**Hand-over after the visit: aircraft parts maker**

They cut spars, ribs and frames from aluminium plate, and some steel fittings. Their three-axis machines can't follow sloping walls, so they want a floor-standing five-axis profile milling machine. I expect six sales a year.

- **Work:** the longest spar is 2.7 m and the widest frame 1.1 m. They need 500 mm of vertical travel, and the cutter must lean 20° from upright towards any side. Small fittings must also be turned right round.
- **Load:** blank and fixture weigh up to 8 t and come in by crane.
- **Cutting:** 18 kW at the cutter at any speed from 300 to 3,500 rpm, with side forces up to 8 kN. Contours must be within 0.1 mm over a metre.
- **Must fit:** BT50 tool holders. Large fixtures bolt to 22 mm T-slots, small ones to M16 threads. They change tools about ten times a shift.
- **Place:** a bay of 10 by 8.5 m, with 5.1 m under the crane. The floor takes a 50 t machine, besides the work.
- **Services:** 200 V three-phase, air at 6 bar, and coolant piped in by the plant.
- **Conditions:** two shifts, wet chips everywhere, and a hall between 15 and 35 °C.
- **Safety:** if the power fails, the cutter must not drop onto the work. The plant fences the cutting area itself; we guard our own moving parts.
- **Cost:** works cost below €1.1 million, or they will buy a used machine.

We are a heavy machine-tool builder with the usual machining, grinding, gear, sheet-metal, welding, paint and electrical shops. Foundries, forges, heat treaters, moulders, extruders and the catalogue trade are all within reach.

---

## What the spars ask of the machine

Three load cases size the machine.

- **Feed.** An 8 kN cut acts while up to 8 t rides on the machine.
- **Tilt.** With a 165 mm holder and 125 mm of free cutter, the tip is 663 mm from the tilt axes: 8 kN × 0.663 m = 5.3 kN·m.
- **Slow steel cutting.** 18 kW at 300 rpm is 573 N·m.

## What moves, and what stays still

| Choice | Taken | Alternative | Why it loses |
|---|---|---|---|
| Long axis | travelling table | gantry over a fixed table | shorter, but the bay has room; it needs a second column and drives kept in step |
| Cross axis | travelling column | fixed column with a sliding ram | the ram's overhang grows by 1.1 m, so stiffness changes across the part |
| Tilt | head in a saddle, in a fork | rotating fork head | it must spin round near upright, just where most walls lie |
| Balance | iron counterweight | hydraulic cylinders | they need pressure to hold |
| Tool change | by hand, powered release | automatic changer | ten changes a shift don't earn its cost |

The table is 3.3 m long and travels 3,048 mm. With room for a closed cover at each end the machine is 8.74 m long. At full travel the table's guides reach 2,772 mm from the middle, and the ways end at 3,200. The bolted bed extensions therefore carry only covers, skirts and end plates.

Table, column and slide run on box ways with bonded PTFE liners, which damp chatter. Under 9,980 kg the two table liners see 98 kN / (2 × 196 × 2,400 mm) = 0.10 MPa, to which the table's own weight adds.

X and Y each have a servo, a 3:1 reducer and a 20 mm lead screw: 38 N·m × 3 × 2π / 0.020 m × 0.88 = 31.5 kN. On X, friction at 0.1 under the rated load takes 9.8 kN and the cut 8 kN. About 13.7 kN remains for the table's own friction and acceleration.

## Holding up an overhanging head

The slide's ways stand 1,550 mm behind the spindle wherever the column is. The counterweight hangs inside the column's rear: 0.41 × 1.20 × 1.45 m × 7,200 kg/m³ = 5.1 t, or 50 kN.

It also helps against tipping. The chains pull 740 and 3,075 mm behind the spindle, so equal pulls act together at 1,908 mm. That is inside the column's sole, which starts at 1,530. Keepers under the ways take what lift remains.

Two leaf chains of 182 kN carry 25 kN each, so either could hold the whole weight, though its sheaves' bearings would then pass their static rating: two 6210 in each take 46 kN. They must be sized for √2 × 50 = 71 kN on each sheave. Two 6310 would take 2 × 38 = 76 kN, but their wider seats in the sheaves have still to be worked out, and the model doesn't have them. A spring brake in the Z servo holds the difference.

## Leaning the cutter without play

Each tilt axis has a toothed sector of 384 mm pitch radius, which brings 5.3 kN·m down to 14 kN at the teeth. A worm set and a 2:1 spur stage drive two pinions on that sector. The pinions are wound against each other until the play is gone.

Their wheels sit on oil-injection fits, so they can be set at any angle and reset after wear. The drive gives 38 × 20 × 2 × 128/18 × 0.75 = 8.1 kN·m.

## Full power from 300 rpm

One fixed ratio of 1.46 would give the 22 kW motor full power only above 1,500 / 1.46 = 1,030 rpm. A sliding gear pair adds a 5.88 ratio, which starts at 255 rpm. The low range ends at 1,020 rpm, so the two nearly meet.

Chilled oil flows round the spindle cartridge, because heat there would move the cutter. Once the head's lid and the spindle's gears are off, the cartridge drops out downward for service.

## Chips, clamping and small fittings

Telescopic 3 mm steel boxes cover the ways where chips fall. Coolant runs off the table into troughs behind the bed. The table has seven 22 mm T-slots. An aluminium subplate with M16 threads bolts to them, and a bought rotary indexer turns the small fittings.

## Materials and processes for six a year

Foam patterns avoid wooden patterns and core boxes for every closed room. With one servo type on all five axes and no tool changer, this is how the design aims at the cost.

| Pieces | Material | Process | What it asks of the shape |
|---|---|---|---|
| Bed, column, table, slide, saddle, head, gear cases | GJL-300 | foam-cast, stress-relieved, milled | bed walls 35 mm, ribs 28 mm, 160 mm holes to empty the sand |
| Keepers, gibs | GJL-300 bar | milled, ground | fitting stock on the gibs |
| Way liners | PTFE liner | routed, bonded | flat, with oil grooves |
| Spindle, most gears | 20MnCr5 | turned, hobbed, case-hardened, ground | rounded shoulders |
| Sectors, high-range pair | 42CrMo4 | hobbed, nitrided | little distortion, so the teeth stay true |
| Cartridge, bearing caps, sheaves | C45 | turned | plain steps |
| Manifolds | 6061-T6 | drilled bar | straight, crossing bores |
| Covers, folded ducts, cabinet shells and doors | DC01, mostly 2 and 3 mm | laser, folded, welded | inside bend radius equal to thickness |
| Plate brackets, pendant arm, guard rail | S235 | cut, bent, welded | weldable joints |

## Bought parts

We buy servos, spindle motor, ball screws, reducers, worm sets, bearings, chains, pumps, chiller, drives, control and indexer. The drives share one dc link from the 200 V supply.

## Order of assembly

1. Level and anchor the bed; fit the X screw, lined table, gibs, keepers, covers, skirts, subplate and indexer.
2. Bolt on the column base; fit its screw, then the column.
3. Fit the troughs and the Z feed.
4. Build spindle, head, saddle and tilt drives into the slide on a bench, and hang it on the column, on props.
5. Lower the counterweight, fit beams and chains, and even the chains at their anchors; then remove the props.
6. Add tanks, cabinets, pendant, hoses and rail.

## Check against the brief

| Target | Verdict |
|---|---|
| 2.7 m spar | met upright, 3,048 mm; missed with the head leaning 20° outward at both ends, where 663 × sin 20° = 227 mm is lost at each and 2.59 m remains, so X must travel 3.2 m, with longer bed ends; its covers, drag chain and motor cables have to be worked out anew for that. That leaves 46 mm for the cutter's own width; check it, and the Y and Z figures below, against their longest and widest tools. The mounted indexer leaves 2.4 m of subplate, so it comes off for the longest spars |
| 1.1 m frame | met upright, 1,270 mm; missed with the head leaning 20° outward at both edges, 0.82 m. Ask the buyer whether frames may be turned round between edges; if not, Y must travel 1.6 m, with the added 0.33 m all at the rear, as the closed way cover fills the room in front; frames then sit 165 mm farther back |
| 500 mm vertical | met: 610 mm of travel; missed with the 290 mm tool, as only the upper 397 mm of it can be used over the subplate. The column must be 103 mm taller; 4.66 m still fits, but lowering the counterweight over the column's top would take 3.78 + 1.45 = 5.23 m under the crane, and 5.13 m even as drawn, so it must come in two halves |
| 20° lean | met: ±25° on both axes |
| Turning fittings | missed as it stands: the indexer can turn them, but the line from its connector on the table to its own control, which stands apart, and the air line to its brake still have to be laid; their way past the moving table has to be worked out |
| 8 t load | met: rated 9,980 kg, against 8 t and 0.63 t of subplate |
| 18 kW, 300 to 3,500 rpm | met: 22 kW × 0.98² for two gear meshes = about 21 kW at the spindle, 255 to 4,000 rpm |
| 8 kN side force | to be tested: X has the force, but the column's friction, the deflection at the cutter and the head's off-centre weight, for which the tilt drives have 8.1 − 5.3 = 2.8 kN·m left, have to be worked out first |
| 0.1 mm over a metre | missed at 35 °C: from 20 °C, aluminium outgrows the steel screws by (23 − 11.5) × 10⁻⁶ × 15 K × 1,000 mm = 0.17 mm. Sealed linear scales must measure X, Y and Z in place of the turning screws, and temperature probes on blank and scales correct the positions; the rest is to be tested |
| BT50, T-slots, M16 | met: 69.85 mm taper of 7:24, 22 mm slots, M16 threads 40 mm deep; the T-slots are free only with the subplate off |
| Ten tool changes a shift | missed with heavy holders: the change is by hand and holders may weigh 20 kg, so a sprung cradle on the table must carry them during release and clamping; its place, height and springs have to be worked out |
| Bay and height | met: 8.74 × 7.6 m, or 9.75 m long with the pendant arm swung fully aside, and 4.56 m high; the longer travels, a rear cover that grows with Y, and the taller column make that at most 8.89 × 8.26 m, 9.83 m and 4.66 m, which still fits; the chiller and the indexer's control stand apart, and their places in the bay have to be drawn |
| 50 t | to be weighed: a sister machine comes to 41.3 t with its oil; the 29 wedges are rated 8 t each |
| Cutter stays up | not shown: the slide's full weight, less the counterweight's 50 kN, has to be worked out against the brake's torque, then tested with the power cut |
| 200 V, air, piped coolant | met: inlets for all three |
| Two shifts, wet chips, 15 to 35 °C | to be tested, once the lives of screws, bearings and liners and the cabinets' heat at 35 °C are worked out |
| Guards on our moving parts | missed in part: covers close the ways and a rail stands round the rear of the column's stroke, but the column's sides nearer the bed are open. Fixed mesh with an interlocked gate must close them and the open rail |
| Cost | not costed: quotes and shop hours have to be summed against €1.1 million |

Weak spots; the plant's fence and the relevelling we accept, the rest stays open:

- The cutting zone is open and relies on the plant's fence.
- At the bottom of the stroke, with the head upright, cable loops behind the head hang 80 mm above the subplate, which limits tall parts there. They must be led higher wherever the buyer's parts would touch them.
- One pinion of each preloaded pair can carry the whole tilt load. Its wheel's friction fit may slip at the servo's peak torque, so the drive must limit that torque to less than the fit holds, which has to be worked out.
- The slide must be propped and the counterweight parked before anyone works on brake or chains. Lock pins between column and slide, sized for its full weight, must replace loose props here; their place, and what keeps Z from being driven against them, have to be worked out.
- The wedges need relevelling every year.

Neither these changes nor the larger sheave bearings are in the model below yet; all must be before its release.

design.py (build123d, millimetres) builds the pieces and their assembly, and ends with product, the parts list, where each made piece names the folder of its shop programs. Part 1 of 13:

FILE: design.py
"""Five-axis profiler: table (X) on a long bed, travelling column (Y), vertical slide (Z), swivel saddle (A), spindle head (B).

x runs from the operator to the column, y along the bed, z up; the origin is on the floor, under the middle of the bed.
In the finished assembly z = 0 is at the tips of the anchor bolts, in the foundation.
A pair of numbers is a span (from, to). Each module has its own frame, named where its sizes begin.
"""
import math
from contextlib import contextmanager
from itertools import product as each
from typing import NamedTuple

from build123d import *


def both(half, middle=0):
    return (middle - half, middle + half)


def pair(span):
    """A span and its mirror image."""
    return [(-span[1], -span[0]), span]


def size(span):
    return span[1] - span[0]


def mid(span):
    return (span[0] + span[1]) / 2


def row(count, pitch, middle=0):
    return [middle + (k - (count - 1) / 2) * pitch for k in range(count)]


# ---- Common to all modules
SHEET, THIN = 3, 2  # guards and covers; ducts and doors
WAY_T, LINER_T, LINER_STOCK, WAY_PLAY = 60, 2, 2400, 0.04  # box ways
KEEPER_T, KEEPER_W, KEEPER_L, KEEPER_LAP, KEEPER_PITCH = 40, 115, 480, 35, 180
GIB_T, GIB_H, GIB_L, GIB_TAPER, GIB_LUG, GIB_ROOT = 20, 54, 480, 0.01, (60, 20), 9
GIB_FITTING, GIB_RELIEF = 0.45, 1  # stock on its face, which is ground off to suit its own slide; between the gibs, the slide stands so far off the way
SIDE_FEED_X, KEEPER_GROOVE_X, SIDE_GROOVE = 29, -17, (6, 1.5, 22)  # oil for gibs and keepers, from the way's edge; groove: width, depth, from the ends
RIB_T, RIB_PITCH, CORE_HOLE, CABLE_HOLE = 28, 350, 160, 50
PRESS, SHRINK, SLIP, DOWEL_OVERSIZE = 0.02, 0.05, 0.04, 0.02
TOOTH_THINNING = 0.03  # of the module, on each gear
KEYWAY_CORNER, SEAT_ROOT, HUB_ROOT = 0.5, 0.8, 1.5  # inside corners of what is quenched: keyways, shoulders that a ring bears on, free shoulders
PAD_H, SPOT = 12, 2  # machined pads stand over a casting's skin, spot faces lie under it
EDGE_BREAK = 0.5  # milled where work is set up by hand; the other cut edges of castings and panels are filed before their coat
WAY_WIPER, OIL_GROOVE, OIL_FEED_D, GALLERY_D = (12, 8, 13), (6, 1, 30), 6, 10  # wiper: width, height, from the end; groove: width, depth, from the edge
OIL_SPOT_D, OIL_AIM = 16, 4  # a slanted drilling: its spot face, and how far before the wall it is laid out
OIL_LANE, OIL_PORT, DISTRIBUTOR_RISE, DISTRIBUTOR = 16, (12, 16, 1.5), 64, (28, 26, 18, 7)  # between drillings; their ports M12: depth, pitch; distributor: width, height, its outlets' height and count
PITCH = {4: 0.7, 5: 0.8, 6: 1, 8: 1.25, 10: 1.5, 12: 1.75, 16: 2, 20: 2.5, 24: 3, 30: 3.5, 36: 4}
G14, G12 = (13.16, 1.337, 13, 22), (20.96, 1.814, 16, 32)  # ports G1/4 and G1/2 (ISO 228): diameter, pitch, depth, spot face
CLEARANCE = {4: 4.5, 5: 5.5, 6: 6.6, 8: 9, 10: 11, 12: 13.5, 16: 17.5, 20: 22, 24: 26}
CAP_HEAD = {5: (8.5, 4), 6: (10, 5), 8: (13, 6), 10: (16, 8), 12: (18, 10), 16: (24, 14), 20: (30, 17), 24: (36, 19)}  # head, key
BUTTON_HEAD = {4: (7.6, 2.5), 5: (9.5, 3), 6: (10.5, 4), 8: (14, 5)}
GREEN, BEIGE, GREY, YELLOW = "#b4cf98 paint", "#e3dcc0 paint", "#6c6e6c paint", "#e6c832 paint"
LID_LIP, LID_EDGE, TRUNK_WALL, TRUNK_PORT = 24, 14, 4, 90  # lips of a duct, and its lid's screws from the edge; square tubes for cables
LID_ROWS_FROM = (250, 1200)  # lengths from which a lid has a second and a third pair of screws
LONG_LID, LONG_LID_HOLE = 1000, 5.8  # from this length its holes are coarse (ISO 273)

# ---- Servo motor, the same on all five axes: flange on z = 0, shaft to +z (servo 180)
SERVO_SQUARE, SERVO_FLANGE_T, SERVO_CIRCLE, SERVO_SPIGOT = 180, 18, 200, (114.3, 3.2)
SERVO_D, SERVO_L, SERVO_CAP, SERVO_SHAFT, SERVO_ROTOR = 176, 420, (168, 120), (35, 79), (90, -60)
END_PLATE, END_THREAD_L = (62, 6), 34  # on the end of a motor's shaft: diameter, thickness; its M12 centre thread
SERVO_SHOULDER = (45, 4)  # of its shaft: diameter, from the flange
SERVO_NM, SERVO_PEAK_NM, SERVO_RPM = 38, 95, 2000

# ---- Feed drives: the screw's shoulder is z = 0, its thread runs to +z, and +y points to the slide
SCREW_D, JOURNAL_D, JOURNAL_L, DRIVE_END, TAIL_D, TAIL_L = 80, 60, 76, (48, 60), 50, 26
AXIS_OVER_SEAT, AXIS_UNDER_SLIDE = 100, 132
NUT_D, NUT_L, NUT_FLANGE, NUT_CIRCLE = 125, 200, (165, 25), 145
NUT_HOUSING_W, NUT_HOUSING_LOW = 220, 85
BRACKET_L, BRACKET_W, BRACKET_FOOT, TAIL_BRACKET_T = 280, 200, (300, 35), 56
THRUST_PAIR, THRUST_SPACER, THRUST_CAP, CAP_PILOT, THRUST_CAP_GAP = 44, 12, (170, 26, 142), 4, 0.6  # cap: diameter, height, screws
BUFFER_D, BUFFER_L, BUFFERS_AT, BUFFER_LEDGE = 36, 75, [(-85, -62), (85, -62)], 34  # on its ledge a buffer can give 30 before metal meets
LIMIT_BEYOND, OVERRUN, Z_OVERRUN = 5, 35, 15  # past each end of the stroke: the limit, the buffers of X and Y, those of the slower Z
NUT_NEAREST, NUT_DOWEL = BUFFER_LEDGE + BUFFER_L + OVERRUN + NUT_L / 2, (25, 30, 10)  # dowel: diameter, length, in the slide
THREAD_OVER_TRAVEL = BUFFER_LEDGE + 2 * (BUFFER_L + OVERRUN) + NUT_L + (TAIL_BRACKET_T - TAIL_L) // 2
SCREW_KEY_Z, PAD_HALF_W, PAD_T = (-125, -80), 160, 55
SENSOR, SENSOR_GAP, SENSOR_X, HOME_BEFORE = (18, 75, 24), 2.5, 60, 60  # M18 x 1: diameter, length, nut; the home lies so far inside the stroke
COUPLING_D, COUPLING_Z = 124, (-219, -86)
REDUCER_L, REDUCER_PILOT, REDUCER_SHAFT_L, REDUCER_RATIO = 230, (140, 15), 111, 3

# ---- Telescopic covers: each box's outer end is y = 0, and the ways' face z = 0
COVER_STEP, WIPER_H, COVER_FOOT, COVER_FLANGE, COVER_SHOE = 7, 3.8, 30, 36, (1.5, 3, 10)  # shoe: its cheeks, its sole, its height
SHOE_PLAY = 1  # at each side of the ways


class Telescope(NamedTuple):
    """Boxes from the fixed one to the one on the slide."""
    half: float  # of the smallest box, outside
    top: float
    skirt: float
    ways: float  # half their outer width
    lengths: tuple
    shut: tuple  # the boxes' outer ends, with the cover closed
    still: int = 1  # boxes that are screwed down
    wiper: float = 14  # its width
    glider: float = 0  # the width of a strip on each long box, which carries the top of the next
    screws: int = 3  # in the last box's flange


class Guide(NamedTuple):
    """How a slide sits on its ways: their face is z = 0, and they run along y."""
    slide: str
    ways: tuple
    length: float
    half: float  # to the side that has the oil ports
    galleries: tuple  # rows of oil drillings; the first also oils the ball nut
    gallery_z: float
    nut_seat: float
    groove_step: float = 100


# ---- Bed, in the machine's frame
WEDGE, WEDGE_PITCH, ANCHOR_TOP, ANCHOR_DEPTH = (220, 160, 58), 700, 150, 100
FLOOR = Pos(0, 0, ANCHOR_DEPTH)
FOOT_Z = (WEDGE[2], 118)
BED_HALF_L, BED_HALF_W, BED_FOOT_HALF_W, BED_WALL = 3200, 420, 560, 35
BED_WEDGE_X, BED_CELLS, X_CABLES_AT = 465, 18, (150, 2690)
X_WAYS, X_WAY_TOP, TROUGH_HALF_W = (260, 460), 700, 200
BED_END_Y, EXTENSION_WALL, EXTENSION_RAIL = 4360, 22, (400, 460)
EXTENSION_L = BED_END_Y - BED_HALF_L
BASE_JOINT_HALF_W, BASE_JOINT_TOP = 720, 370  # where the column's base is bolted on
SKIRT_X, SKIRT_Z, SKIRT_TOE, SKIRT_SEAMS = -640, (180, 630), (-600, 15), (1050, 2800)
SKIRT_BRACKET_H, SKIRT_BRACKET_Z, SKIRT_SCREW_IN = 380, 395, 25
END_PLATE_Z, END_PLATE_X = (12, 636), {"Front end plate": (SKIRT_X, -202), "Rear end plate": (-198, 448), "Far end plate": (SKIRT_X, 448)}
NAME_PLATE, NAME_PLATE_Z, NAME_PLATE_RIM = (520, 230, 8), 470, (22, 1.5)
SPLASH_X, SPLASH_TOP, SPLASH_Y, SPLASH_FLOOR = 800, 885, (800, 3490), 400
TROUGH_RIM_Z, TROUGH_DRAIN, TROUGH_DRAIN_X = 560, (114.3, 3.6, 120), 640  # drain: diameter, wall, length
TROUGH_BRACKET, TROUGH_BRACKETS_Y, TROUGH_BRACKET_Z = (6, 64, 50), row(3, 1030, 2030), (180, SPLASH_FLOOR)  # thickness, flange, depth behind the splash guard
STRAINER, BRIDGE_GUTTER = (10, 15, 3), (590, (600, 632))  # holes, their pitch, rings; the gutter's front, its floor and rim
AIR_PIPE_D, AIR_PIPE_WALL, AIR_PIPE_AT, AIR_PIPE_Y, AIR_CLAMPS_Y = 21.3, 2.6, (-668, 565), (-2740, -520), (-2660, -1320, -640)

# ---- Table: its middle is y = 0
X_TRAVEL, TABLE_Y, X_LEAD = 3048, 460, 20
X_THREAD, X_SHOULDER_Y = X_TRAVEL + THREAD_OVER_TRAVEL, X_TRAVEL / 2 + NUT_NEAREST
X_STROKE = both(X_TRAVEL / 2, -TABLE_Y)
TABLE_FACE, TABLE_HALF_W, TABLE_HALF_L = (1219, 3150), 650, 1650
TABLE_Z, TABLE_RIM_Z, GUTTER_Z, TABLE_CORE_Z = (640, 940), 925, 902, (740, 868)
GUTTER_OUTLET_Y = (1200, 1320)  # notches in the rear rim, over the troughs
T_SLOTS, T_SLOT_PITCH, T_SLOT = 7, 160, (22, 38, 16, 38)  # T-slot 22: throat, head's width and height, depth
COVER_POCKET = (636, 402, 884)  # half width, depth, top: the boxes close under the table's ends
TABLE_WINDOWS_Y, TABLE_WINDOW_Z, TABLE_WINDOW_COVER, TABLE_LIFT_Y = (-1320, -420, 420, 1320), 770, (320, 160, SHEET), 1080
X_GUIDE = Guide("Table", X_WAYS, 2 * (TABLE_HALF_L - COVER_POCKET[1]), TABLE_HALF_W, (0, *both(816)), 21, LINER_T, groove_step=102)
X_COVER = Telescope(610, 158, -58, X_WAYS[1], (240, 1140, 1360, 1282, 878), (0, 183, 201, 302, 318), still=2, glider=12, screws=2)  # the first is an end cap
X_COVER_END_Y, X_COVER_NEAR = 4370, (*X_COVER.shut[:2], 902, 1794, 2302)

# ---- What stands on the table
SUBPLATE, SUBPLATE_Y = (1510, 3100, 50), -90
CLAMP_GRID, CLAMP_GRID_Y, CLAMP_THREAD = (8, 14), 360, (16, 40)  # tapped holes between the T-slots, beyond the indexer
SHIELD_X, SHIELD_Y, SHIELD_H = 738, (-1510, -470), 195  # low enough for the slide to pass over it, even at its lower buffers
INDEXER_AT, INDEXER_AXIS_Z, PLATTER_D = (165, -1235), 229, 310
INDEXER_BODY, INDEXER_MOTOR_COVER = (both(175), (0, 230), (0, 418)), ((-465, -175), (-105, 130), (0, 423))

# ---- Column base, in the machine's frame
Y_TRAVEL, SPINDLE_X, Y_LEAD = 1270, 360, 20
Y_STROKE, Y_THREAD = both(Y_TRAVEL / 2, -SPINDLE_X), Y_TRAVEL + THREAD_OVER_TRAVEL
BASE_X, BASE_HALF_W, BASE_CELLS, BASE_WEDGE_Y = (BED_FOOT_HALF_W, 4120), 580, 10, 650
Y_WAYS, Y_WAY_TOP = (400, 620), 480
Y_COVER, Y_COVER_END_X = Telescope(660, 84, -WAY_T, Y_WAYS[1], (346, 378, 384, 390, 410), (0, 10, 20, 30, 40)), 445

# ---- Column: x from the spindle's axis, z from the floor
COLUMN_X, COLUMN_HALF_W, COLUMN_Z, COLUMN_WALL, COLUMN_CELLS = (1730, 2840), 640, (660, 3680), 30, 7
SOLE_X, SOLE_HALF_W, Y_NUT_X = (1530, 3330), 700, 2995  # its toe reaches forward under the head's weight
SOLE_WALL, SOLE_POCKETS = 44, (5, 2)  # its ledges are cored out between ribs, under the column and under the well
Z_WAYS, Z_WAY_WEBS, Z_WAY_X, Z_WAY_BOTTOM = (420, COLUMN_HALF_W), (525, 595), 1550, 860
WELL_WALL, WELL_PANEL_ROWS, WELL_FRAME = 24, 3, 45  # the counterweight's well behind the column
Z_TRAVEL, Z_LEAD, Z_NUT_Z, Z_SHOULDER_Z = 610, 10, 2950, 3845
Z_STROKE, Z_SCREW_X = (-Z_TRAVEL, 0), COLUMN_X[0] - AXIS_OVER_SEAT
Z_THREAD = round(Z_SHOULDER_Z - Z_NUT_Z + Z_TRAVEL + THREAD_OVER_TRAVEL - NUT_NEAREST - OVERRUN + Z_OVERRUN)
Z_COVER_END_Z, Z_COVER_ENDS, Z_COVER_FIRST, Z_COVER_LAST, Z_WIPER_W = 850, (0, 115, 400, 652), 286, 318, 30
Z_COVER_HUNG = [upper + Z_WIPER_W - lower for lower, upper in zip(Z_COVER_ENDS[1:], Z_COVER_ENDS[2:])]  # each middle box hangs on the wiper of the one above
Z_COVER_STACKED = [Z_COVER_FIRST + COVER_FOOT + COVER_SHOE[0] + k * (SHEET + 2 * COVER_SHOE[0]) - length for k, length in enumerate(Z_COVER_HUNG)]  # and lands on the one below
Z_COVER = Telescope(648, 14, -175, Z_WAYS[1], (Z_COVER_FIRST, *Z_COVER_HUNG, Z_COVER_LAST), (0, *Z_COVER_STACKED, Z_COVER_ENDS[-1] - Z_TRAVEL), wiper=Z_WIPER_W)
Z_MODULE, Z_TEETH, Z_WHEEL_W, Z_PINION_Z, Z_PINION_HUB = 5, (24, 96), 54, (43, 101), (70, SERVO_SHOULDER[1])  # the pinion from the motor's flange
Z_PINION_BORE, Z_PINION_SEAT = SERVO_SHAFT[0] + PRESS, SERVO_SHAFT[1] + 1  # a sliding fit, H7; the end plate's seat lies beyond the shaft's end
Z_MOTOR_X = Z_SCREW_X + Z_MODULE * sum(Z_TEETH) / 2
Z_CASE_X, Z_CASE_HALF_W, Z_CASE_Z, Z_CASE_LID_T = (1350, 2080), 285, (COLUMN_Z[1], 3995), 25
Z_CASE_FLANGE, Z_CASE_WALL, Z_CASE_DECK = 35, 24, Z_SHOULDER_Z + THRUST_PAIR + THRUST_SPACER
Z_STOP_Z, Z_STOPS = Z_NUT_Z + NUT_L / 2 + Z_OVERRUN + BUFFER_L, [(Z_SCREW_X - v, u) for u, v in BUFFERS_AT]
Y_GUIDE = Guide("Column", Y_WAYS, size(SOLE_X), SOLE_HALF_W, both(Y_NUT_X - mid(SOLE_X)), 24, LINER_T, groove_step=113)
BEAM_Y, BEAM_W, BEAM_SLOT, SHEAVE_PIN, SHEAVE_PIN_RECESS = 560, 160, 80, (50, 62), (72, 8)  # pin: shank, head
BEAM_SIDE = [(664, 3585), (900, 3585), (1100, COLUMN_Z[1]), (SOLE_X[1], COLUMN_Z[1]), (SOLE_X[1], 3935, 10), (1840, 3935, 20), (1700, 4130, 10), (1150, 4130, 20), (750, 3945, 20), (664, 3850)]
SIGN_X, SIGN_Z = 660, (3580, 3850)
CHAIN_X, SHEAVE_R, SHEAVE_Z, SHEAVE_W, SHEAVE_FLANGE = (740, 3075), 110, 3780, 68, 10
CHAIN_D, CHAIN_W, CHAIN_PLATE, CHAIN_PIN = 30, 42, 5, 11.1  # leaf chain BL 1034 (ISO 4347 LH2034, pitch 31.75, 182 kN): plates' depth, over the pins, plate, pin
SHEAVE_HUB_W = SHEAVE_W + 2.1  # between the beam's bosses
SHEAVES_X = (CHAIN_X[0] + SHEAVE_R, CHAIN_X[1] - SHEAVE_R)
WEIGHT_X, WEIGHT_HALF_W, WEIGHT_Z, WEIGHT_GUIDE = both(205, CHAIN_X[1]), 600, (1150, 2600), (both(20, 2950), (570, 610), (1110, 3330))  # the guide: a rail on each side
WEIGHT_PLAY = (0.3, 0.5)  # of its grooves on the rails: across both flanks, and at each floor
WEIGHT_LEDGE = (540, (1040, 1100))  # y and z: the weight is set down on these to change a chain
BELLOWS_X, BELLOWS_FOLDS, BELLOWS_FOLD, BELLOWS_FLANGE = (1385, 1722), 14, 45, 30
REAR_COVER_L, REAR_COVER_HALF_W, REAR_COVER_Z = 1500, 760, (290, 610)
BEARER, BEARER_LAP = (10, 100), 240  # flat bars under it, and their length on the sole
BEARER_Z = REAR_COVER_Z[1] - SHEET - BEARER[1] / 2
PLATFORM_L, PLATFORM_HALF_W, PLATFORM_Z, PLATFORM_ARM_Y = 620, 740, (750, 800), COLUMN_HALF_W + 10
TANK, TANK_Y, LUBE_TANK, LUBE_TANK_Y = (480, 420, 400), -450, (330, 250, 400), 500  # along x, y, z
TANK_WALL, TANK_RIM, TANK_LID_T, TANK_PORT_Z, SUCTION_AT, RELIEF_RETURN_AT = 5, 24, 8, 36, (-155, 0), (95, 150)
TERMINAL_BOX, TERMINAL_BOX_Y, TERMINAL_BOX_PORTS = (220, 160, 140), 140, [(x, 20) for x in row(7, 28)]
PRESSURE_BLOCK, PRESSURE_BLOCK_AT, PRESSURE_PORTS_X, PRESSURE_GALLERY_Z = (140, 64, 80), (-135, 136), (-38, 42), 24  # on the tank's lid; ports: accumulator and outlet, inlet
COOLER, COOLER_AT, COOLER_PORTS_X = (160, 50, 240), (150, 450), both(55)  # its core
HOSE_BOX_X, HOSE_BOX_Z, HOSE_BOX_DEPTH, Z_CABLES_AT = (1900, 2280), (2810, 3045), 310, (2200, 0)
REAR_BOX, REAR_BOX_AT = (360, 220, 200), (3190, 2970)  # along y, z and x; x and z of its back
PIPE_COVER_X, PIPE_COVER_Z, PIPE_COVER_DEPTH = (3195, 3317), (1760, REAR_BOX_AT[1] - REAR_BOX[1] / 2 - 2), 80  # under the rear box

# ---- Head: the origin is where the A, B and spindle axes cross; it is drawn at the top of its stroke
NOSE_TO_TABLE, PIVOT_TO_NOSE, TILT = 737, 373, 25
PIVOT_Z = TABLE_Z[1] + NOSE_TO_TABLE + PIVOT_TO_NOSE
SLIDE_X, SLIDE_HALF_W, SLIDE_Z, SLIDE_WALL = (1260, Z_WAY_X - LINER_T), 720, (-230, 1230), 24
CHEEK_Y, CHEEK_TOP, CHEEK_TAPER_X, SLIDE_LIFT_AT = (670, 900), 1160, 990, (1395, 1170)
CHEEK_SIDE = [(-130, -205, 80), (780, -205, 30), (820, -95, 20), (SLIDE_X[0], -95), (SLIDE_X[0], CHEEK_TOP), (660, CHEEK_TOP, 20), (330, 600, 60), (60, 575, 40), (-20, 510, 40), (-205, -50, 120)]
BRIDGE_SIDE = [(600, -95), (SLIDE_X[0], -95), (SLIDE_X[0], 1000), (1060, 950, 40), (640, 200, 80)]  # between the cheeks
SADDLE_X, SADDLE_HALF_W, SADDLE_TOP, SADDLE_OPENING = (-450, 400), 660, 220, (260, 400)
SADDLE_SIDE = [(SADDLE_X[0], -55), (-360, -130), (SADDLE_X[1], -130, 20), (SADDLE_X[1], 130, 20), (-200, 130, 20), (-260, SADDLE_TOP), (SADDLE_X[0], SADDLE_TOP)]
RELEASE_BUTTON, RELEASE_BUTTON_AT, RELEASE_LEAD_AT = (136, 90, 50), (-230, 105), (-315, -470)  # plate, box, guard ring; y, z; where its lead leaves the saddle's top
SADDLE_CORNER = [(SADDLE_HALF_W, 130), (520, SADDLE_TOP)]  # the far upper corner is cut off
Z_GUIDE = Guide("Slide", Z_WAYS, size(SLIDE_Z), SLIDE_HALF_W, both(Z_NUT_Z - PIVOT_Z - mid(SLIDE_Z)), 74, Z_WAY_X - Z_SCREW_X + AXIS_UNDER_SLIDE)
Z_NUT_POCKET, CHAIN_LUG = (both(NUT_HOUSING_W / 2 + 10), both(NUT_L / 2 + 45, Z_NUT_Z - PIVOT_Z)), (120, 100, 75)
TRUNNION_D, TRUNNION_IN, TRUNNION_COLLAR, TRUNNION_OUT, TRUNNION_SEAL = 120, 80, 30, 114, (140, 180, 12)
TRUNNION_CAP, CAP_SEATS, CAP_RECESS = (222, 14, 204), {"Trunnion cap": 118, "Sensor cap": 150}, 228  # diameter, thickness, screws
TILT_FLAG, TILT_LIMIT, TILT_STOP, TILT_BUFFER = (40, 20), 25.3, 26.5, (40, 35)  # flag: radius, diameter; at the limit its edge reaches a sensor's axis
TILT_FLAG_EDGE = 2 * math.degrees(math.asin(TILT_FLAG[1] / 4 / TILT_FLAG[0]))  # from its middle
TILT_SENSOR, TILT_SENSOR_GAP = (8, 70, 13), 1.5  # M8 x 1: diameter, length, nut
A_STOPS_X, A_STOP_Y, B_STOP_X = (-65, 250), 620, 330
WING_Y, WING_Z, WING_DEPTH, WING_ROOT, GUSSET_Y = (-1380, -SADDLE_HALF_W), (190, 440), 110, (-450, 425), -950
GUSSET_DEPTH = WING_DEPTH - 3 * THIN  # it meets the wing's floor before the bend
HEAD_X, HEAD_HALF_W, HEAD_Z, HEAD_BOSS_X = (-188, 190), 190, (-230, 262), 250
HEAD_CASE_X, HEAD_CASE_HALF_W, HEAD_CASE_FLOOR, HEAD_CASE_TOP, HEAD_WALL, HEAD_LID_T = (HEAD_X[0], 400), 240, 286, 506, 22, 44
JACKET_D, JACKET_Z, CARTRIDGE_ROOM_TOP = 280, both(120), 240  # cooling oil round the cartridge
SEAL_LEAD = (1.6, 6)  # 15 degrees, wherever the cartridge's O-rings enter its bore: depth, length
B_SECTOR_PAD, WHEEL_ROOM = (170, 400), 8
HEAD_DRAINS = [(x, y, HEAD_CASE_FLOOR + 12) for y in both(HEAD_CASE_HALF_W) for x in (-88, 336)]  # one in each corner, so that one lies low at any tilt
SCAVENGE_PUMP, SCAVENGE_Z, SCAVENGE_PORTS_X, HEAD_BREATHER_AT = (286, 84, 8), 322, row(5, 28, -72), (-90, -160)  # behind the gear case: length, motor, foot; four inlets and the outlet
SPRAY_PIPE, SPRAY_PIPE_AT, SPRAY_PIPE_Z, SPRAY_FEED_Z, JET_D = (12, 2), (160, -55), (HEAD_CASE_FLOOR - 8, HEAD_CASE_TOP + 14), HEAD_CASE_TOP + 22, 1.2  # tube: diameter, wall
MOTOR_X, MOTOR_Z, MOTOR_GEAR_HOLE = 240, HEAD_CASE_TOP + HEAD_LID_T, 100
MOTOR_W, MOTOR_L, MOTOR_COWL, MOTOR_PILOT, MOTOR_SEAT, MOTOR_SHAFT = 280, 590, (225, 110), 230, 6, (48, 110)
HOOD, HOOD_X, HOOD_CAP, HOOD_CAP_X = (850, 164, 162), 85, (260, 135, 190), -72  # the hood's height, width, depth; its cap's width, height, depth
TOWER_X, TOWER_Z, TOWER_SEAM_Z, TOWER_DEPTH = (450, 805), (280, 2030), 645, 210  # the slide's cable duct
TOWER_STUB_X, TOWER_STUB_Z, BOOM_X, BOOM_Z, BOOM_NECK_X = (TOWER_X[1], 1040), (1150, 1350), (-430, 720), (2110, 2250), (515, 715)
STUB_DEPTH = 150
FAR_DUCT_X, FAR_DUCT_Z = (680, 960), (280, 1400)
VALVE_AT = (820, -10)
TOWER_BLOCK, TOWER_BLOCK_AT = (160, 70, 80), (-10, 20)  # in the lower tower
TOWER_GALLERIES = {"P": (58, 1, 5, both(1)), "T": (22, 1, 35, both(1)), "C": (58, -1, -45, both(1)), "R": (22, -1, -25, (-1,))}  # its height over the back, the end that it opens to, its ports' x and sides
SENSOR_LOOPS, SENSOR_LOOPS_X, SENSOR_LEAD_Z = ((-120, 1690), (120, 1750)), (SADDLE_X[1] - 40, 900), -80  # conduits from the saddle to the slide: y, lowest point
CHEEK_OUTLET, SLIDE_JUNCTION_AT = (820, 420), (895, 170)  # x and z on the far cheek
BRUSH_TUBE = (-580, 170)  # y and z where the oil for the A sector leaves the bridge

# ---- Spindle: its nose face is z = 0 (BT50, 7:24 taper)
NOSE_D, TAPER_D, TAPER_L, DRIVE_KEY = 128.57, 69.85, 101.8, ((36.5, 62), 25.4, 12.5)
NOSE_NECK, KEY_SLOT_CORNERS = (115, 45), [(y, DRIVE_KEY[2]) for y in both(DRIVE_KEY[1] / 2)]  # neck: diameter, and where it begins; the corners are relieved
FRONT_BEARINGS_Z, BEARING_SPACERS, REAR_BEARINGS_Z, SPINDLE_L = (60, 162), ((100 + SLIP, 114), (134, 150 - SLIP)), (540, 584), 915
CARTRIDGE_D, CARTRIDGE_NOSE_D, CARTRIDGE_FLANGE, CARTRIDGE_TOP, JACKET_SEALS_Z = 200, 230, (290, 30, 260), 605, (215, 525)
CARTRIDGE_SEAT, NOSE_CAP_Z, NOSE_CAP_PILOT, NOSE_CAP_GAP = PIVOT_TO_NOSE + HEAD_Z[0], 30, 8, 1
DRAWBAR_D, DRAWBAR_Z, GRIPPER_Z, SPRINGS_Z, SPINDLE_BORE = 20, (165, 946), (124, 200), (420, 880), 42
DRAWBAR_STROKE, KNOCK_OUT, EMPTY_RISE, STUD_L = 8, 0.5, 4, 45  # the stroke's end pushes the holder out; with no tool the gripper rises to the end of its bore
GRIPPER_BORE, GRIPPER_RECESS, AIR_BORE, SIGNAL_RING = (40, GRIPPER_Z[1] + EMPTY_RISE), (49, (106, 126.5)), 6, (56, (938, 950))
EJECTOR = (16, TAPER_L + STUD_L + DRAWBAR_STROKE - KNOCK_OUT)  # the drawbar's nose: diameter, end
FLOOR_SEAL, LID_SEAL, DRAWBAR_NUT_THREAD = (75, 95, 10), (60, 80, 8), 40
DRAWBAR_FLATS, DRAWBAR_SOCKET = (36, (SPINDLE_L + 2, SIGNAL_RING[1][0] - 1)), (10, 12)  # across flats: on the nut, with their span; in the bar's end, with its depth
SLINGER, SLINGER_Z, LEAK_DRAIN_D = (76, 150, 5), CARTRIDGE_TOP + 1, 10  # bore, outside, thickness: it throws what passes the floor's seal clear of the bearings
HOLDER_L, CUTTER = 165, (32, 185, 60)  # cutter: diameter, length, in the holder

# ---- Spindle gearbox, in the head's frame: motor, layshaft, and a sliding pair for two ranges, 1.46 and 5.88 to 1; drawn in the high range
INPUT_MODULE, INPUT_TEETH, INPUT_Z, MOTOR_GEAR_HUB, LAY_WHEEL_HUB = 3, (28, 52), (460, 500), (74, 528), 59
RANGE_MODULE, HIGH_TEETH, HIGH_Z, LOW_TEETH, LOW_Z, RANGE_SHIFT = 4, (56, 44), (298, 326), (24, 76), (416, 456), 70
GEAR_SEAT_D, GEAR_SEAT_Z, GEAR_HUBS_MEET, PULLER_CIRCLE = 70, (294, LOW_Z[1]), 376, 144  # the gears slide onto their key, a lock nut clamps them, and two M8 threads in each draw them off
SLIDING_HUB, SLIDING_PINION_Z = (80, 290), (LOW_Z[0] - RANGE_SHIFT, LOW_Z[1] - RANGE_SHIFT)
SPLINE_MODULE, SPLINE_TEETH = 2.5, 18
INPUT_CENTRES, RANGE_CENTRES = INPUT_MODULE * sum(INPUT_TEETH) / 2, RANGE_MODULE * sum(LOW_TEETH) / 2
LAYSHAFT_X = (RANGE_CENTRES ** 2 - INPUT_CENTRES ** 2 + MOTOR_X ** 2) / (2 * MOTOR_X)
LAYSHAFT_AT = (LAYSHAFT_X, math.sqrt(RANGE_CENTRES ** 2 - LAYSHAFT_X ** 2))
LAYSHAFT_WAY_IN = (85, 29)  # built up, it is lowered so far behind its place, and slid round the spindle's gear so high over its seat
SHIFTER_AT, SHIFT_ROD_D, SHIFTER_L = (50, 182), 20, 140
FORK_BEARING_Z, FORK_SHOULDER, FORK_Z, FORK_LIP, FORK_HALF_W, FORK_BOSS = (331, 341), 86, (327.5, 344), 2.5, 64, (36, 366)  # boss: width, top
SHIFT_BORE, SHIFT_PISTON_Z, RANGE_SENSOR_X = 32, (MOTOR_Z + 30, MOTOR_Z + 55), -36
SHIFT_PORTS_Y, SHIFT_PORTS_Z, SHIFTER_SCREWS_X = 54, (MOTOR_Z + SHIFTER_L - 18, MOTOR_Z + 32), 54
RANGE_SENSORS_Z = (mid(SHIFT_PISTON_Z), mid(SHIFT_PISTON_Z) + RANGE_SHIFT)  # high range; low range

# ---- Tool release, from the top of the head's lid: less its spring, the 90 bore gives 37.5 kN at 70 bar and 33.4 kN at the switch's 63, against the disc springs' 27 kN
RELEASE_D, RELEASE_CIRCLE, RELEASE_BORE, RELEASE_STROKE = 130, 110, 90, DRAWBAR_STROKE + EMPTY_RISE + 3
STAND_H, STAND_ROOM, STAND_FLATS, DRAWBAR_SENSOR, DRAWBAR_SENSORS_Z = 46, (64, 34), 96, (12, 35, 17), (17, 10)
RETURN_SPRING = (76, 10, 4, 117)  # outside, wire, active coils, free length: its 2.2 kN lift the piston against 3.8 bar in the return line
RELEASE_ROOF, PISTON_Z, PISTON_ROD, PISTON_BORE, PISTON_TAIL, TAIL_SEAL_Z = (166, 200), (142, 164), 30, 11, (25, 216), 190

# ---- Tilt drives: servo, worm set, a gear that drives two shafts, and their pinions on one sector. z = 0 is the case's back, +y is up
SECTOR_MODULE, SECTOR_TEETH, PINION_TEETH, SECTOR_CUT, SECTOR_INNER, SECTOR_W, SECTOR_SCREWS_R = 6, 128, 18, 27, 262, 59, 295
SPLIT_MODULE, SPLIT_TEETH, SPLIT_SHIFTS, SPLIT_Z, PINION_SPREAD = 4, (15, 30), (0.3, -0.3), (36, 80), 8.5
SPLIT_ROOMS, SPLIT_RECESS_D = (80, 138), 88  # diameters: round the middle gear and round a wheel; in a wheel, round its inner bearing's cage
SPLIT_BORE, SPLIT_HUB_D, SPLIT_HUB_Z, PINION_SEAL, WORM_SEAL, PINION_SLEEVE = 48, 62, (42, 82), (60, 80, 8), (50, 72, 8), (60.3, 5)
WORM_RATIO, WORM_CENTRES, WORM_D, WORM_Z, WORM_BEARINGS_Z, WORM_HUB_Z = 20, 100, 48, 132, (-100, 88), (112, 184)
WORM_PITCH_D, WORM_THREAD_Z, WORM_SHOULDER, WORM_WHEEL, WHEEL_SHIFT = 40, both(45), (58, 55), (172, 34), 15  # shoulder: diameter, from; wheel: diameter, width; it is slid so far into mesh
WHEEL_SPLINE, WHEEL_SPLINE_Z, WHEEL_HUB_D = (1.5, 30), (WORM_HUB_Z[0] + 20, WORM_HUB_Z[1] - 0.5), 80  # module, teeth: a tight side fit, 9 MPa on the flanks at the rated torque
CASE_WEB, CASE_BOSS_TOP, CASE_DEPTH, CASE_WALL, CASE_COVER_T, BEARING_LIP_D, MIDDLE_LIP_D = (82, 105), 110, 217, 22, 30, 60, 74
SHIM_T, GREASE_COLLAR, GREASE_D, GREASE_Z = 3, (79.5, (77, 87)), 4, 131  # the collar's diameter and span, and the grease's drilling, along the upright worm
ACCESS_CAP, ACCESS_D, INJECTION_OFFSET = (110, 4, 94), 76, 10  # cap: diameter, thickness, screws
SPLIT_SHRINK, INJECTION_D, OILER, OILER_R = 0.1, 3, (20, 8), 400  # the wheels' interference, and the drilling that floats them; a brush on each sector: diameter, its base
TAPER_BEARINGS = {"32008": (40, 68, 19, 14.5), "33110": (50, 85, 26, 20), "33210": (50, 90, 32, 24.5)}  # bore, outside, width, the cup's width; static ratings 71, 122 and 160 kN
SMALL_ROLLER, MIDDLE_ROLLER, LARGE_ROLLER = TAPER_BEARINGS.values()
WORM_SLEEVE_Z = WORM_BEARINGS_Z[1] + LARGE_ROLLER[2]
TILT_RATIO = WORM_RATIO * SPLIT_TEETH[1] / SPLIT_TEETH[0] * SECTOR_TEETH / PINION_TEETH


class TiltDrive(NamedTuple):
    outline: tuple  # u, v and the cut corners of the case
    back: float  # where the case begins
    bearing: float  # of the pinions' middle, from +u
    worm_side: float  # from its wheel
    motor_way: float
    motor_reach: float  # from the worm's middle to the motor's flange
    sector_z: float  # the sector's inner face
    pinion_bearing_z: float
    caps: list  # u, v, diameter, height of the bosses on the cover
    plugs: tuple  # (u, z) of the breather above, (v, z) of the sight glass at -u, (u, z) of the drain below
    oil_hole: tuple  # through the web
    windows: tuple = ()  # in the cover, for the oil injector
    upright: bool = False  # the worm's upper bearing stands over the oil, and is greased


A_DRIVE = TiltDrive(((-85, 317), (180, 605), 45), 0, 68, 180, 90, 150, -300, -220, [(85, 432, 150, 16), (85, 432, 90, 32), (205, 405, 125, 6), (172, 338, 72, 50)],
                    ((235, 157), (470, 157), (230, 157)), (222, 322), upright=True)
B_DRIVE = TiltDrive((both(260), (275, 700), 55), 42, 90, 90, 0, 330, -65, 10, [(0, 520, 165, 16), (0, 520, 80, 32), (0, 440, 72, 66)],
                    ((-160, 157), (580, 157), (-150, 180)), (0, 315), tuple((u, 420) for u in both(98)))  # the oil covers the lowest rollers of both worm bearings
B_CASE_X = -253

# ---- Cabinets: the origin is under the middle of the front; y is up and z outward
DOOR_DEPTH, DOOR_GAP, DOOR_LAP, DOOR_SWING, JAMB_W, CABINET_PLATE = 22, 3, 22, 110, 12, 6
HINGE_D, HINGE_L, HINGE_PIN, HINGE_IN, LATCH_IN = 14, 90, 7, 150, 48
LATCH_HEAD, LATCH_SLOT, LATCH_LUG = (19, 8), (11, 24), 22  # a hammer head, its slot, and the frame round it


class Cabinet(NamedTuple):
    name: str
    width: float
    height: float
    depth: float
    sill: float  # under its floor
    seams: tuple  # between its doors
    eyes: tuple  # x and z of the lifting eyes from the roof's middle; the line between them passes over the centre of mass
    finish: str


POWER, POWER_AT = Cabinet("Power", 2208, 1813, 574, 0, both(365), ((0, 240), (-400, -240)), GREEN), (2795, -2074, 475)
CONTROL, CONTROL_AT = Cabinet("Control", 960, 1423, 617, 40, (74,), ((290, 0), (-290, 0)), BEIGE), (1638, -3655, 0)
PLINTH_H, PLINTH_IN, LEGS_AT, LEG = 107, 25, (-880, 1000), (120, 400, 8)
LEG_ANCHORS = [(10, y) for y in both(160)]
FAN_PLATE, FAN_Y, FAN, FAN_PITCH = (400, 180, THIN), 612, (120, 38, 115), 105  # on the door; fan: square, depth, opening
VENT, VENT_Y, HANDLE_Y, MAIN_SWITCH_AT = (480, 50), -125, 0, (-130, 250)
GRILLE, FILTER_T = (VENT[0] + 30, VENT[1] + 30), 12
READER_PANEL, READER_PANEL_Y, READER_WINDOW, READER_WINDOW_Y = (470, 338), 432, (307, 219), 44
LOCKS_Y, FORK_SLOT = (-605, 495), (272, 36)
JUNCTION_BOX, JUNCTION_Y, JUNCTION_PORTS = (295, 560, 40), 312, [(y, 19) for y in row(7, 28)]
TRUNK_X, TRUNK_W, RISER_TOP, BRIDGE_Z, SUPPLY_L, CONTROL_INLET_Z = 2175, 150, 2525, 2405, 350, 1200
ROOF_DUCT_Y, ROOF_DUCT_H, BRIDGE_FLANGE_T = (-1850, -1590), 182, 8
ROOF_HOLES_X, ROOF_HOLES_Y = (2265, 3420, 3600), -1775  # for the control's cables, the column's, and the supply

# ---- In the cabinets: x and y as on the front, z from the face of the mounting panel
PANEL_DEPTH, POWER_PANEL, LOGIC_PANEL = 25, ((-700, 900), (200, 1700)), (both(400), (200, 1300))
DRIVE, DRIVES_Y, DRIVES_FROM, DRIVE_GAP = (380, 272), 1400, 420, 4  # height, depth; the right edge of their row
DRIVES = {"Supply module": (150, 1, "regenerative supply module, 200 V, 37 kW, 300 V dc link", 11000), "Spindle drive": (150, 1, "spindle drive, 22 kW, for a 300 V dc link", 12000),
          "Axis drive": (110, 5, "servo drive, 8 kW, for a 300 V dc link", 7000)}  # width, count, sold as, grams
BREAKER, CONTACTOR, CONTACTORS_Y, REACTOR, REACTOR_Y, POLE_PITCH = (105, 165, 86), (120, 160, 145), (930, 720), (240, 200, 150), 450, 35
TOP_HAT, TOP_HAT_X, TOP_HATS_Y = (800, 35, 7.5), -100, (850, 500)  # rail EN 60715: length, width, height
RAIL_DEVICES = {  # width, height, depth, poles; places along the upper rail; sold as
    "Pump starter": ((45, 170, 100, 3), (230, 180), "motor starter, breaker with contactor, 200 V 12 A, coil 24 V"),
    "Circuit breaker": ((36, 85, 70, 2), (100, 60), "miniature circuit breaker, two poles, 200 V 6 A"),
    "Control supply": ((82, 125, 125, 2), (-40, -290), "power supply 200 V to 24 V dc, 20 A"),
    "Safety relay": ((67.5, 100, 115, 6), (-160,), "emergency stop relay, 24 V, two channels, with one instant and two delayed contacts, 0 to 10 s"),
}
TERMINAL_STRIP, EARTH_BAR, EARTH_BAR_AT = (480, 56, 50, 40), (500, 25, 5), (-100, 300)  # strip: width, height, depth, terminals
RACK, RACK_AT, RACK_SLOTS = (420, 380, 180), (-165, 410), 7
RELAY_BOARD, RELAY_BOARD_AT, STANDOFF = (160, 100, 1.6), (230, 560), (7, 15, 6)  # standoff: across flats, height, stud
RELAYS, FUSE_HOLDER_AT, RELAY_BOARD_PLUGS = 7, (-60, 11.25), {"Supply": (-73, 0), "Inputs": (0, 43), "Outputs": (0, -43)}
READER_MOUNT, READER_MOUNT_Y, READER_MOUNT_DEPTH, TAPE_READER, DISPLAY = (500, 760), 990, 110, (340, 230), (400, 260)
DOOR_SEAL = (4, 14)  # from the door's edge, width


class Door(NamedTuple):
    cabinet: Cabinet
    bays: tuple
    hinged: int  # -1 at the left, 1 at the right
    latches: tuple  # their heights from the middle
    openings: list  # x, y, width, height, radius


DOORS = {
    "Fan door": Door(POWER, (0, 1), -1, (HANDLE_Y,), [(0, FAN_Y, FAN[2], FAN[2], FAN[2] / 2), (0, VENT_Y, *VENT, 3)]),
    "Switch door": Door(POWER, (2,), 1, (HANDLE_Y,), [(*MAIN_SWITCH_AT, 30, 30, 15)]),
    "Reader door": Door(CONTROL, (0,), -1, LOCKS_Y[:1], [(0, READER_PANEL_Y, READER_PANEL[0] - 50, READER_PANEL[1] - 50, 10), (0, READER_WINDOW_Y, *READER_WINDOW, 45)]),
    "Logic door": Door(CONTROL, (1,), -1, LOCKS_Y, []),
}

# ---- Pendant: x runs along the arm from its post, z from the floor
POST_AT, ARM_BEARING, ARM_SWING, ARM_REACH = (1925, -1790), 186, (-5, 75), 3290  # the swing ends short of the head's reach
POST_D, POST_BORE, HUB_W, HUB_Z = 120, 56, 160, (2770, 3400)
HUB_BEARINGS_Z = (HUB_Z[0], HUB_Z[1] - 190)  # the post ends low in the hub: the cable leaves it on the axis, and only twists as the arm swings
POST_OUTLET_Z, CABLE_BUSH = 2090, (24, 66, 24, 4)  # bush: bore, flange, length, the flange's thickness
ARM_W, ARM_T, ARM_SEAM, ARM_SOLE = 110, 4, 60, [(HUB_W / 2, 3070), (900, 3278), (1840, 3278)]
TUBE_D, TUBE_WALL, TUBE_Z, TUBE_BEND, TUBE_IN = 88.9, 4, 3340, 580, 300
PENDANT_BOX, PENDANT_TOP, PENDANT_BEARING, COLLAR = (520, 725, 280), 1900, 132, (150, 45, 128)  # collar: diameter, height, screws
CROWN_T = 10  # a plate under the box's top
PENDANT_SWING, SWIVEL_PIN, SWIVEL_NOTCH = both(80), (6, 30, 4.5), 7.5  # a pin keeps the cable from being wound up: diameter, length, height
TUBE_LINE = [(ARM_SOLE[-1][0] - TUBE_IN, TUBE_Z), (ARM_REACH, TUBE_Z), (ARM_REACH, PENDANT_TOP + 0.5)]
CNC_PANEL, CNC_CUT_OUT, CNC_SCREEN, CNC_AT = (290, 400), (266, 376), (211, 158, 95), (-80, 45)
BUTTONS_AT = [(x, 310) for x in (-200, -60, 20, 80, 140, 200)] + [(x, -300) for x in (-180, -30, 60, 120)]
KNOBS_AT, HANDWHEEL_AT, STOP_BUTTON_AT = list(each((115, 195), (215, -10, -85, -160))), (165, 105), (198, -300)
PENDANT_PORTS, ROOF_DUCT_PORTS = [(-20, 45), (-215, 45)], [(y, 95) for y in (420, 510)]
IO_UNIT, IO_UNIT_Y, IO_UNIT_SCREWS = (300, 90, 35), 180, list(each(both(135), both(30)))  # on the pendant's back wall
KEY_STRIP, KEY_STRIP_AT, BUTTON_HOLE, SOCKET_AT = (440, 36), (0, -225), 22.3, (-220, 100)

# ---- Drag chains: the fixed end lies on z = 0 at x = 0, and the lower run goes to +x
class DragChain(NamedTuple):
    inside: tuple  # height, width
    outside: tuple
    radius: float
    pitch: float
    travel: float
    at: float  # the moving end, from the fixed one
    tray: tuple  # its spans in x and y
    closed: bool = False  # by lids, against chips

    @property
    def bend(self):
        return (self.travel / 2 + self.at) / 2 + self.pitch

    @property
    def height(self):
        return 2 * self.radius + self.outside[0]


X_CHAIN_AT, Y_CHAIN_AT = (750, 1250, 580), (3660, 860, SHEET)
X_CHAIN = DragChain((25, 38), (35, 54), 100, 46, X_TRAVEL, TABLE_Y, ((-100, 1700), (X_CHAIN_AT[0] - SPLASH_X + SHEET, 40)), closed=True)
Y_CHAIN = DragChain((35, 100), (50, 120), 200, 56, Y_TRAVEL, SPINDLE_X, ((-2200, 760), both(68)))
CHAIN_BRACKET, TRAY_H, TRAY_ANCHORS_X, CARRIER = (50, 9), 40, (-2100, -1200, -200), (90, 5)  # bracket: length, thickness; carrier: width, thickness
INLET_PLATE_X, INLET_PLATE_Z, INLETS_Y, CHILLER_LANES = -400, (16, 160), both(28), (18, 38)
JUNCTION_OUTLETS, JUNCTION_PITCH, TUBE_LIFT, TABLE_JUNCTION_Y, TABLE_TUBES_Z = 4, 24, 46, 978, 752  # way oil: a junction's outlets; the tubes over the casting
FLOOR_DUCTS, FLOOR_DUCT_H = {"X floor duct": ((620, 1580), both(75, -1818)), "Y floor duct": ((1900, 4500), both(50, -900))}, 50  # spans in x and y


# ---- Guard rail round the back of the column's stroke
RAIL_D, RAIL_WALL, RAIL_H, RAIL_BEND, RAIL_FOOT = 42.4, 3.2, 960, 130, (150, 90, LEG[2])
RAIL_ANCHORS = [(x, 0) for x in both(52)]
RAIL_END_X, RAIL_HALF_W, RAIL_BAR_Z, RAIL_BAR_D = 5650, 1020, 380, 33.7
HOOP_LINE = [(-RAIL_HALF_W, RAIL_FOOT[2]), (-RAIL_HALF_W, RAIL_H), (RAIL_HALF_W, RAIL_H), (RAIL_HALF_W, RAIL_FOOT[2])]


# ---- Features. Each works on the BuildPart that is open. Across an axis, (u, v) are X: y, z; Y: x, z; Z: x, y.
ADD, CUT, KEEP = Mode.ADD, Mode.SUBTRACT, Mode.INTERSECT
SIDES, SLANT = (-1, 1), math.sqrt(0.5)


def inset(span, by):
    return (span[0] + by, span[1] - by)


def spread(span, count):
    return row(count, size(span) / (count - 1), mid(span))


def cells(span, count, rib=RIB_T):
    """The rooms between evenly spaced ribs."""
    pitch = (size(span) + rib) / count
    return [both((pitch - rib) / 2, at) for at in row(count, pitch, mid(span))]


def polar(radius, angle, about=(0, 0)):
    return (about[0] + radius * math.cos(math.radians(angle)), about[1] + radius * math.sin(math.radians(angle)))


def circle_of(diameter, count, z, start=0):
    return [(*polar(diameter / 2, start + 360 * k / count), z) for k in range(count)]


def rect(us, vs, r=0):
    return [(us[0], vs[0], r), (us[1], vs[0], r), (us[1], vs[1], r), (us[0], vs[1], r)]


def octagon(us, vs, corner):
    (u0, u1), (v0, v1) = us, vs
    return [(u0 + corner, v0), (u1 - corner, v0), (u1, v0 + corner), (u1, v1 - corner), (u1 - corner, v1), (u0 + corner, v1), (u0, v1 - corner), (u0, v0 + corner)]


def rounded(corners, r):
    return [(u, v, r) for u, v, *_ in corners]


def shrunk(corners, by, closed=True):
    """The same line, moved to its left: inward, if it runs anticlockwise."""
    points, out = [Vector(*c[:2]) for c in corners], []
    for k, p in enumerate(points):
        before, after = (p - points[k - 1]).normalized(), (points[(k + 1) % len(points)] - p).normalized()
        if not closed:
            before, after = after if k == 0 else before, before if k == len(points) - 1 else after
        q = p + Vector(-before.Y - after.Y, before.X + after.X) * (by / (1 + before.dot(after)))
        out.append((q.X, q.Y))
    return out


def sketch_of(corners):
    """A face through corners (u, v) or (u, v, radius)."""
    points, ends, edges = [Vector(*c[:2]) for c in corners], [], []
    for k, (p, corner) in enumerate(zip(points, corners)):
        r = corner[2] if len(corner) > 2 else 0
        back, on = (points[k - 1] - p).normalized(), (points[(k + 1) % len(points)] - p).normalized()
        half = math.radians(back.get_angle(on)) / 2
        ends.append((p + back * (r / math.tan(half)), p + on * (r / math.tan(half))))
        if r:
            edges.append(Edge.make_three_point_arc(ends[-1][0], p + (back + on).normalized() * (r / math.sin(half) - r), ends[-1][1]))
    edges += [Edge.make_line(ends[k - 1][1], ends[k][0]) for k in range(len(ends)) if (ends[k - 1][1] - ends[k][0]).length > 1e-6]
    face = Face(Wire(edges))
    return face if face.normal_at().Z > 0 else -face


def bent(line, t, inside=None):
    """The section of a sheet whose one face follows line, with the metal on its left; bends have an inside radius of t, if none is given."""
    points, inside = [Vector(*p) for p in line], inside or t
    left = [(b - a).cross(c - b).Z > 0 for a, b, c in zip(points, points[1:], points[2:])]
    near = [(*p, r) for p, r in zip(line, [0, *(inside + t * turn for turn in left), 0])]
    far = [(*p, r) for p, r in zip(shrunk(line, t, closed=False), [0, *(inside + t * (not turn) for turn in left), 0])]
    return near + far[::-1]


def across(axis, span):
    return {"X": Plane.YZ.offset(span[0]), "Y": Plane.XZ.offset(-span[1]), "Z": Plane.XY.offset(span[0])}[axis]


def listed(spans):
    return spans if isinstance(spans, list) else [spans]


def pushed(axis, spans, faces, mode):
    for length in sorted({round(size(s), 6) for s in listed(spans)}):
        planes = [across(axis, s) for s in listed(spans) if round(size(s), 6) == length]
        extrude([plane * face for plane in planes for face in faces], amount=length, dir=planes[0].z_dir, mode=mode)


def prism(axis, spans, corners, mode=ADD):
    """An outline, extruded over one span or a list of them."""
    pushed(axis, spans, [sketch_of(corners)], mode)


def block(xs, ys, zs, mode=ADD, r=0, axis="Z"):
    """Blocks over all the spans given, their edges along axis rounded by r."""
    along, us, vs = {"X": (xs, ys, zs), "Y": (ys, xs, zs), "Z": (zs, xs, ys)}[axis]
    pushed(axis, along, [sketch_of(rect(u, v, r)) for u, v in each(listed(us), listed(vs))], mode)


def rod(axis, spans, d, at=(0, 0), mode=ADD):
    pushed(axis, spans, [Pos(*p[:2]) * Face(Wire.make_circle(d / 2)) for p in listed(at)], mode)


def bore(axis, spans, d, at=(0, 0)):
    rod(axis, spans, d, at, CUT)


def turned(profile, mode=ADD):
    """A profile of (radius, z), revolved about z."""
    revolve(Plane.XZ * sketch_of(profile), Axis.Z, mode=mode)


def eased(corners, by):
    """An anticlockwise outline with its outside corners chamfered, as far as their sides leave room."""
    points, out = [Vector(*c) for c in corners], []
    for k, p in enumerate(points):
        back, on = points[k - 1] - p, points[(k + 1) % len(points)] - p
        leg = min(by, 0.4 * back.length, 0.4 * on.length)
        out += [p + back.normalized() * leg, p + on.normalized() * leg] if leg >= 0.2 and p.X > 0 and on.cross(back).Z > 0 else [p]
    return [(p.X, p.Y) for p in out]


def steps_of(start, steps):
    return [p for (d, z), z0 in zip(steps, [start, *(z for _, z in steps)]) if z != z0 for p in ((d / 2, z0), (d / 2, z))]


def stepped(start, steps, hole=0, mode=ADD, lead=0):
    """A shaft along z from start, through steps of (diameter, to z). hole: a diameter, or steps too. lead: the chamfer of its edges."""
    inside = hole if isinstance(hole, list) else [(hole, steps[-1][1])]
    turned(eased(steps_of(start, steps) + steps_of(start, inside)[::-1], lead), mode)


def groove(d, root, span):
    """From the diameter d to the diameter root, outside or in a bore."""
    turned(rect(sorted((d / 2, root / 2)), span), CUT)


def bore_leads(d, span, lead=SEAT_ROOT):
    for z, way in zip(span, (1, -1)):
        turned([(0, z), (d / 2 + lead, z), (d / 2 - lead, z + 2 * way * lead), (0, z + 2 * way * lead)], CUT)


def edge_break(axis, span, at, out):
    """(axis, span, section) of the chamfer on a square edge at (u, v). out: the ways that its two faces look."""
    return axis, inset(span, -1), [(at[0] + out[0] * u, at[1] + out[1] * v) for u, v in ((1, 1), (-1 - EDGE_BREAK, 1), (1, -1 - EDGE_BREAK))]


def rim_breaks(xs, ys, z, way=1):
    """Round a level face that looks that way."""
    return [edge_break(axis, span, (u, z), (side, way)) for axis, span, us in (("X", xs, ys), ("Y", ys, xs)) for u, side in zip(us, SIDES)]


def roots(piece, radius, *shoulders):
    """Rounds the foot of each shoulder (diameter, z)."""
    rims = piece.edges().filter_by(GeomType.CIRCLE)
    fillet([rim for rim, (d, z) in each(rims, shoulders) if abs(2 * rim.radius - d) + (rim.arc_center - (0, 0, z)).length < 0.001], radius)
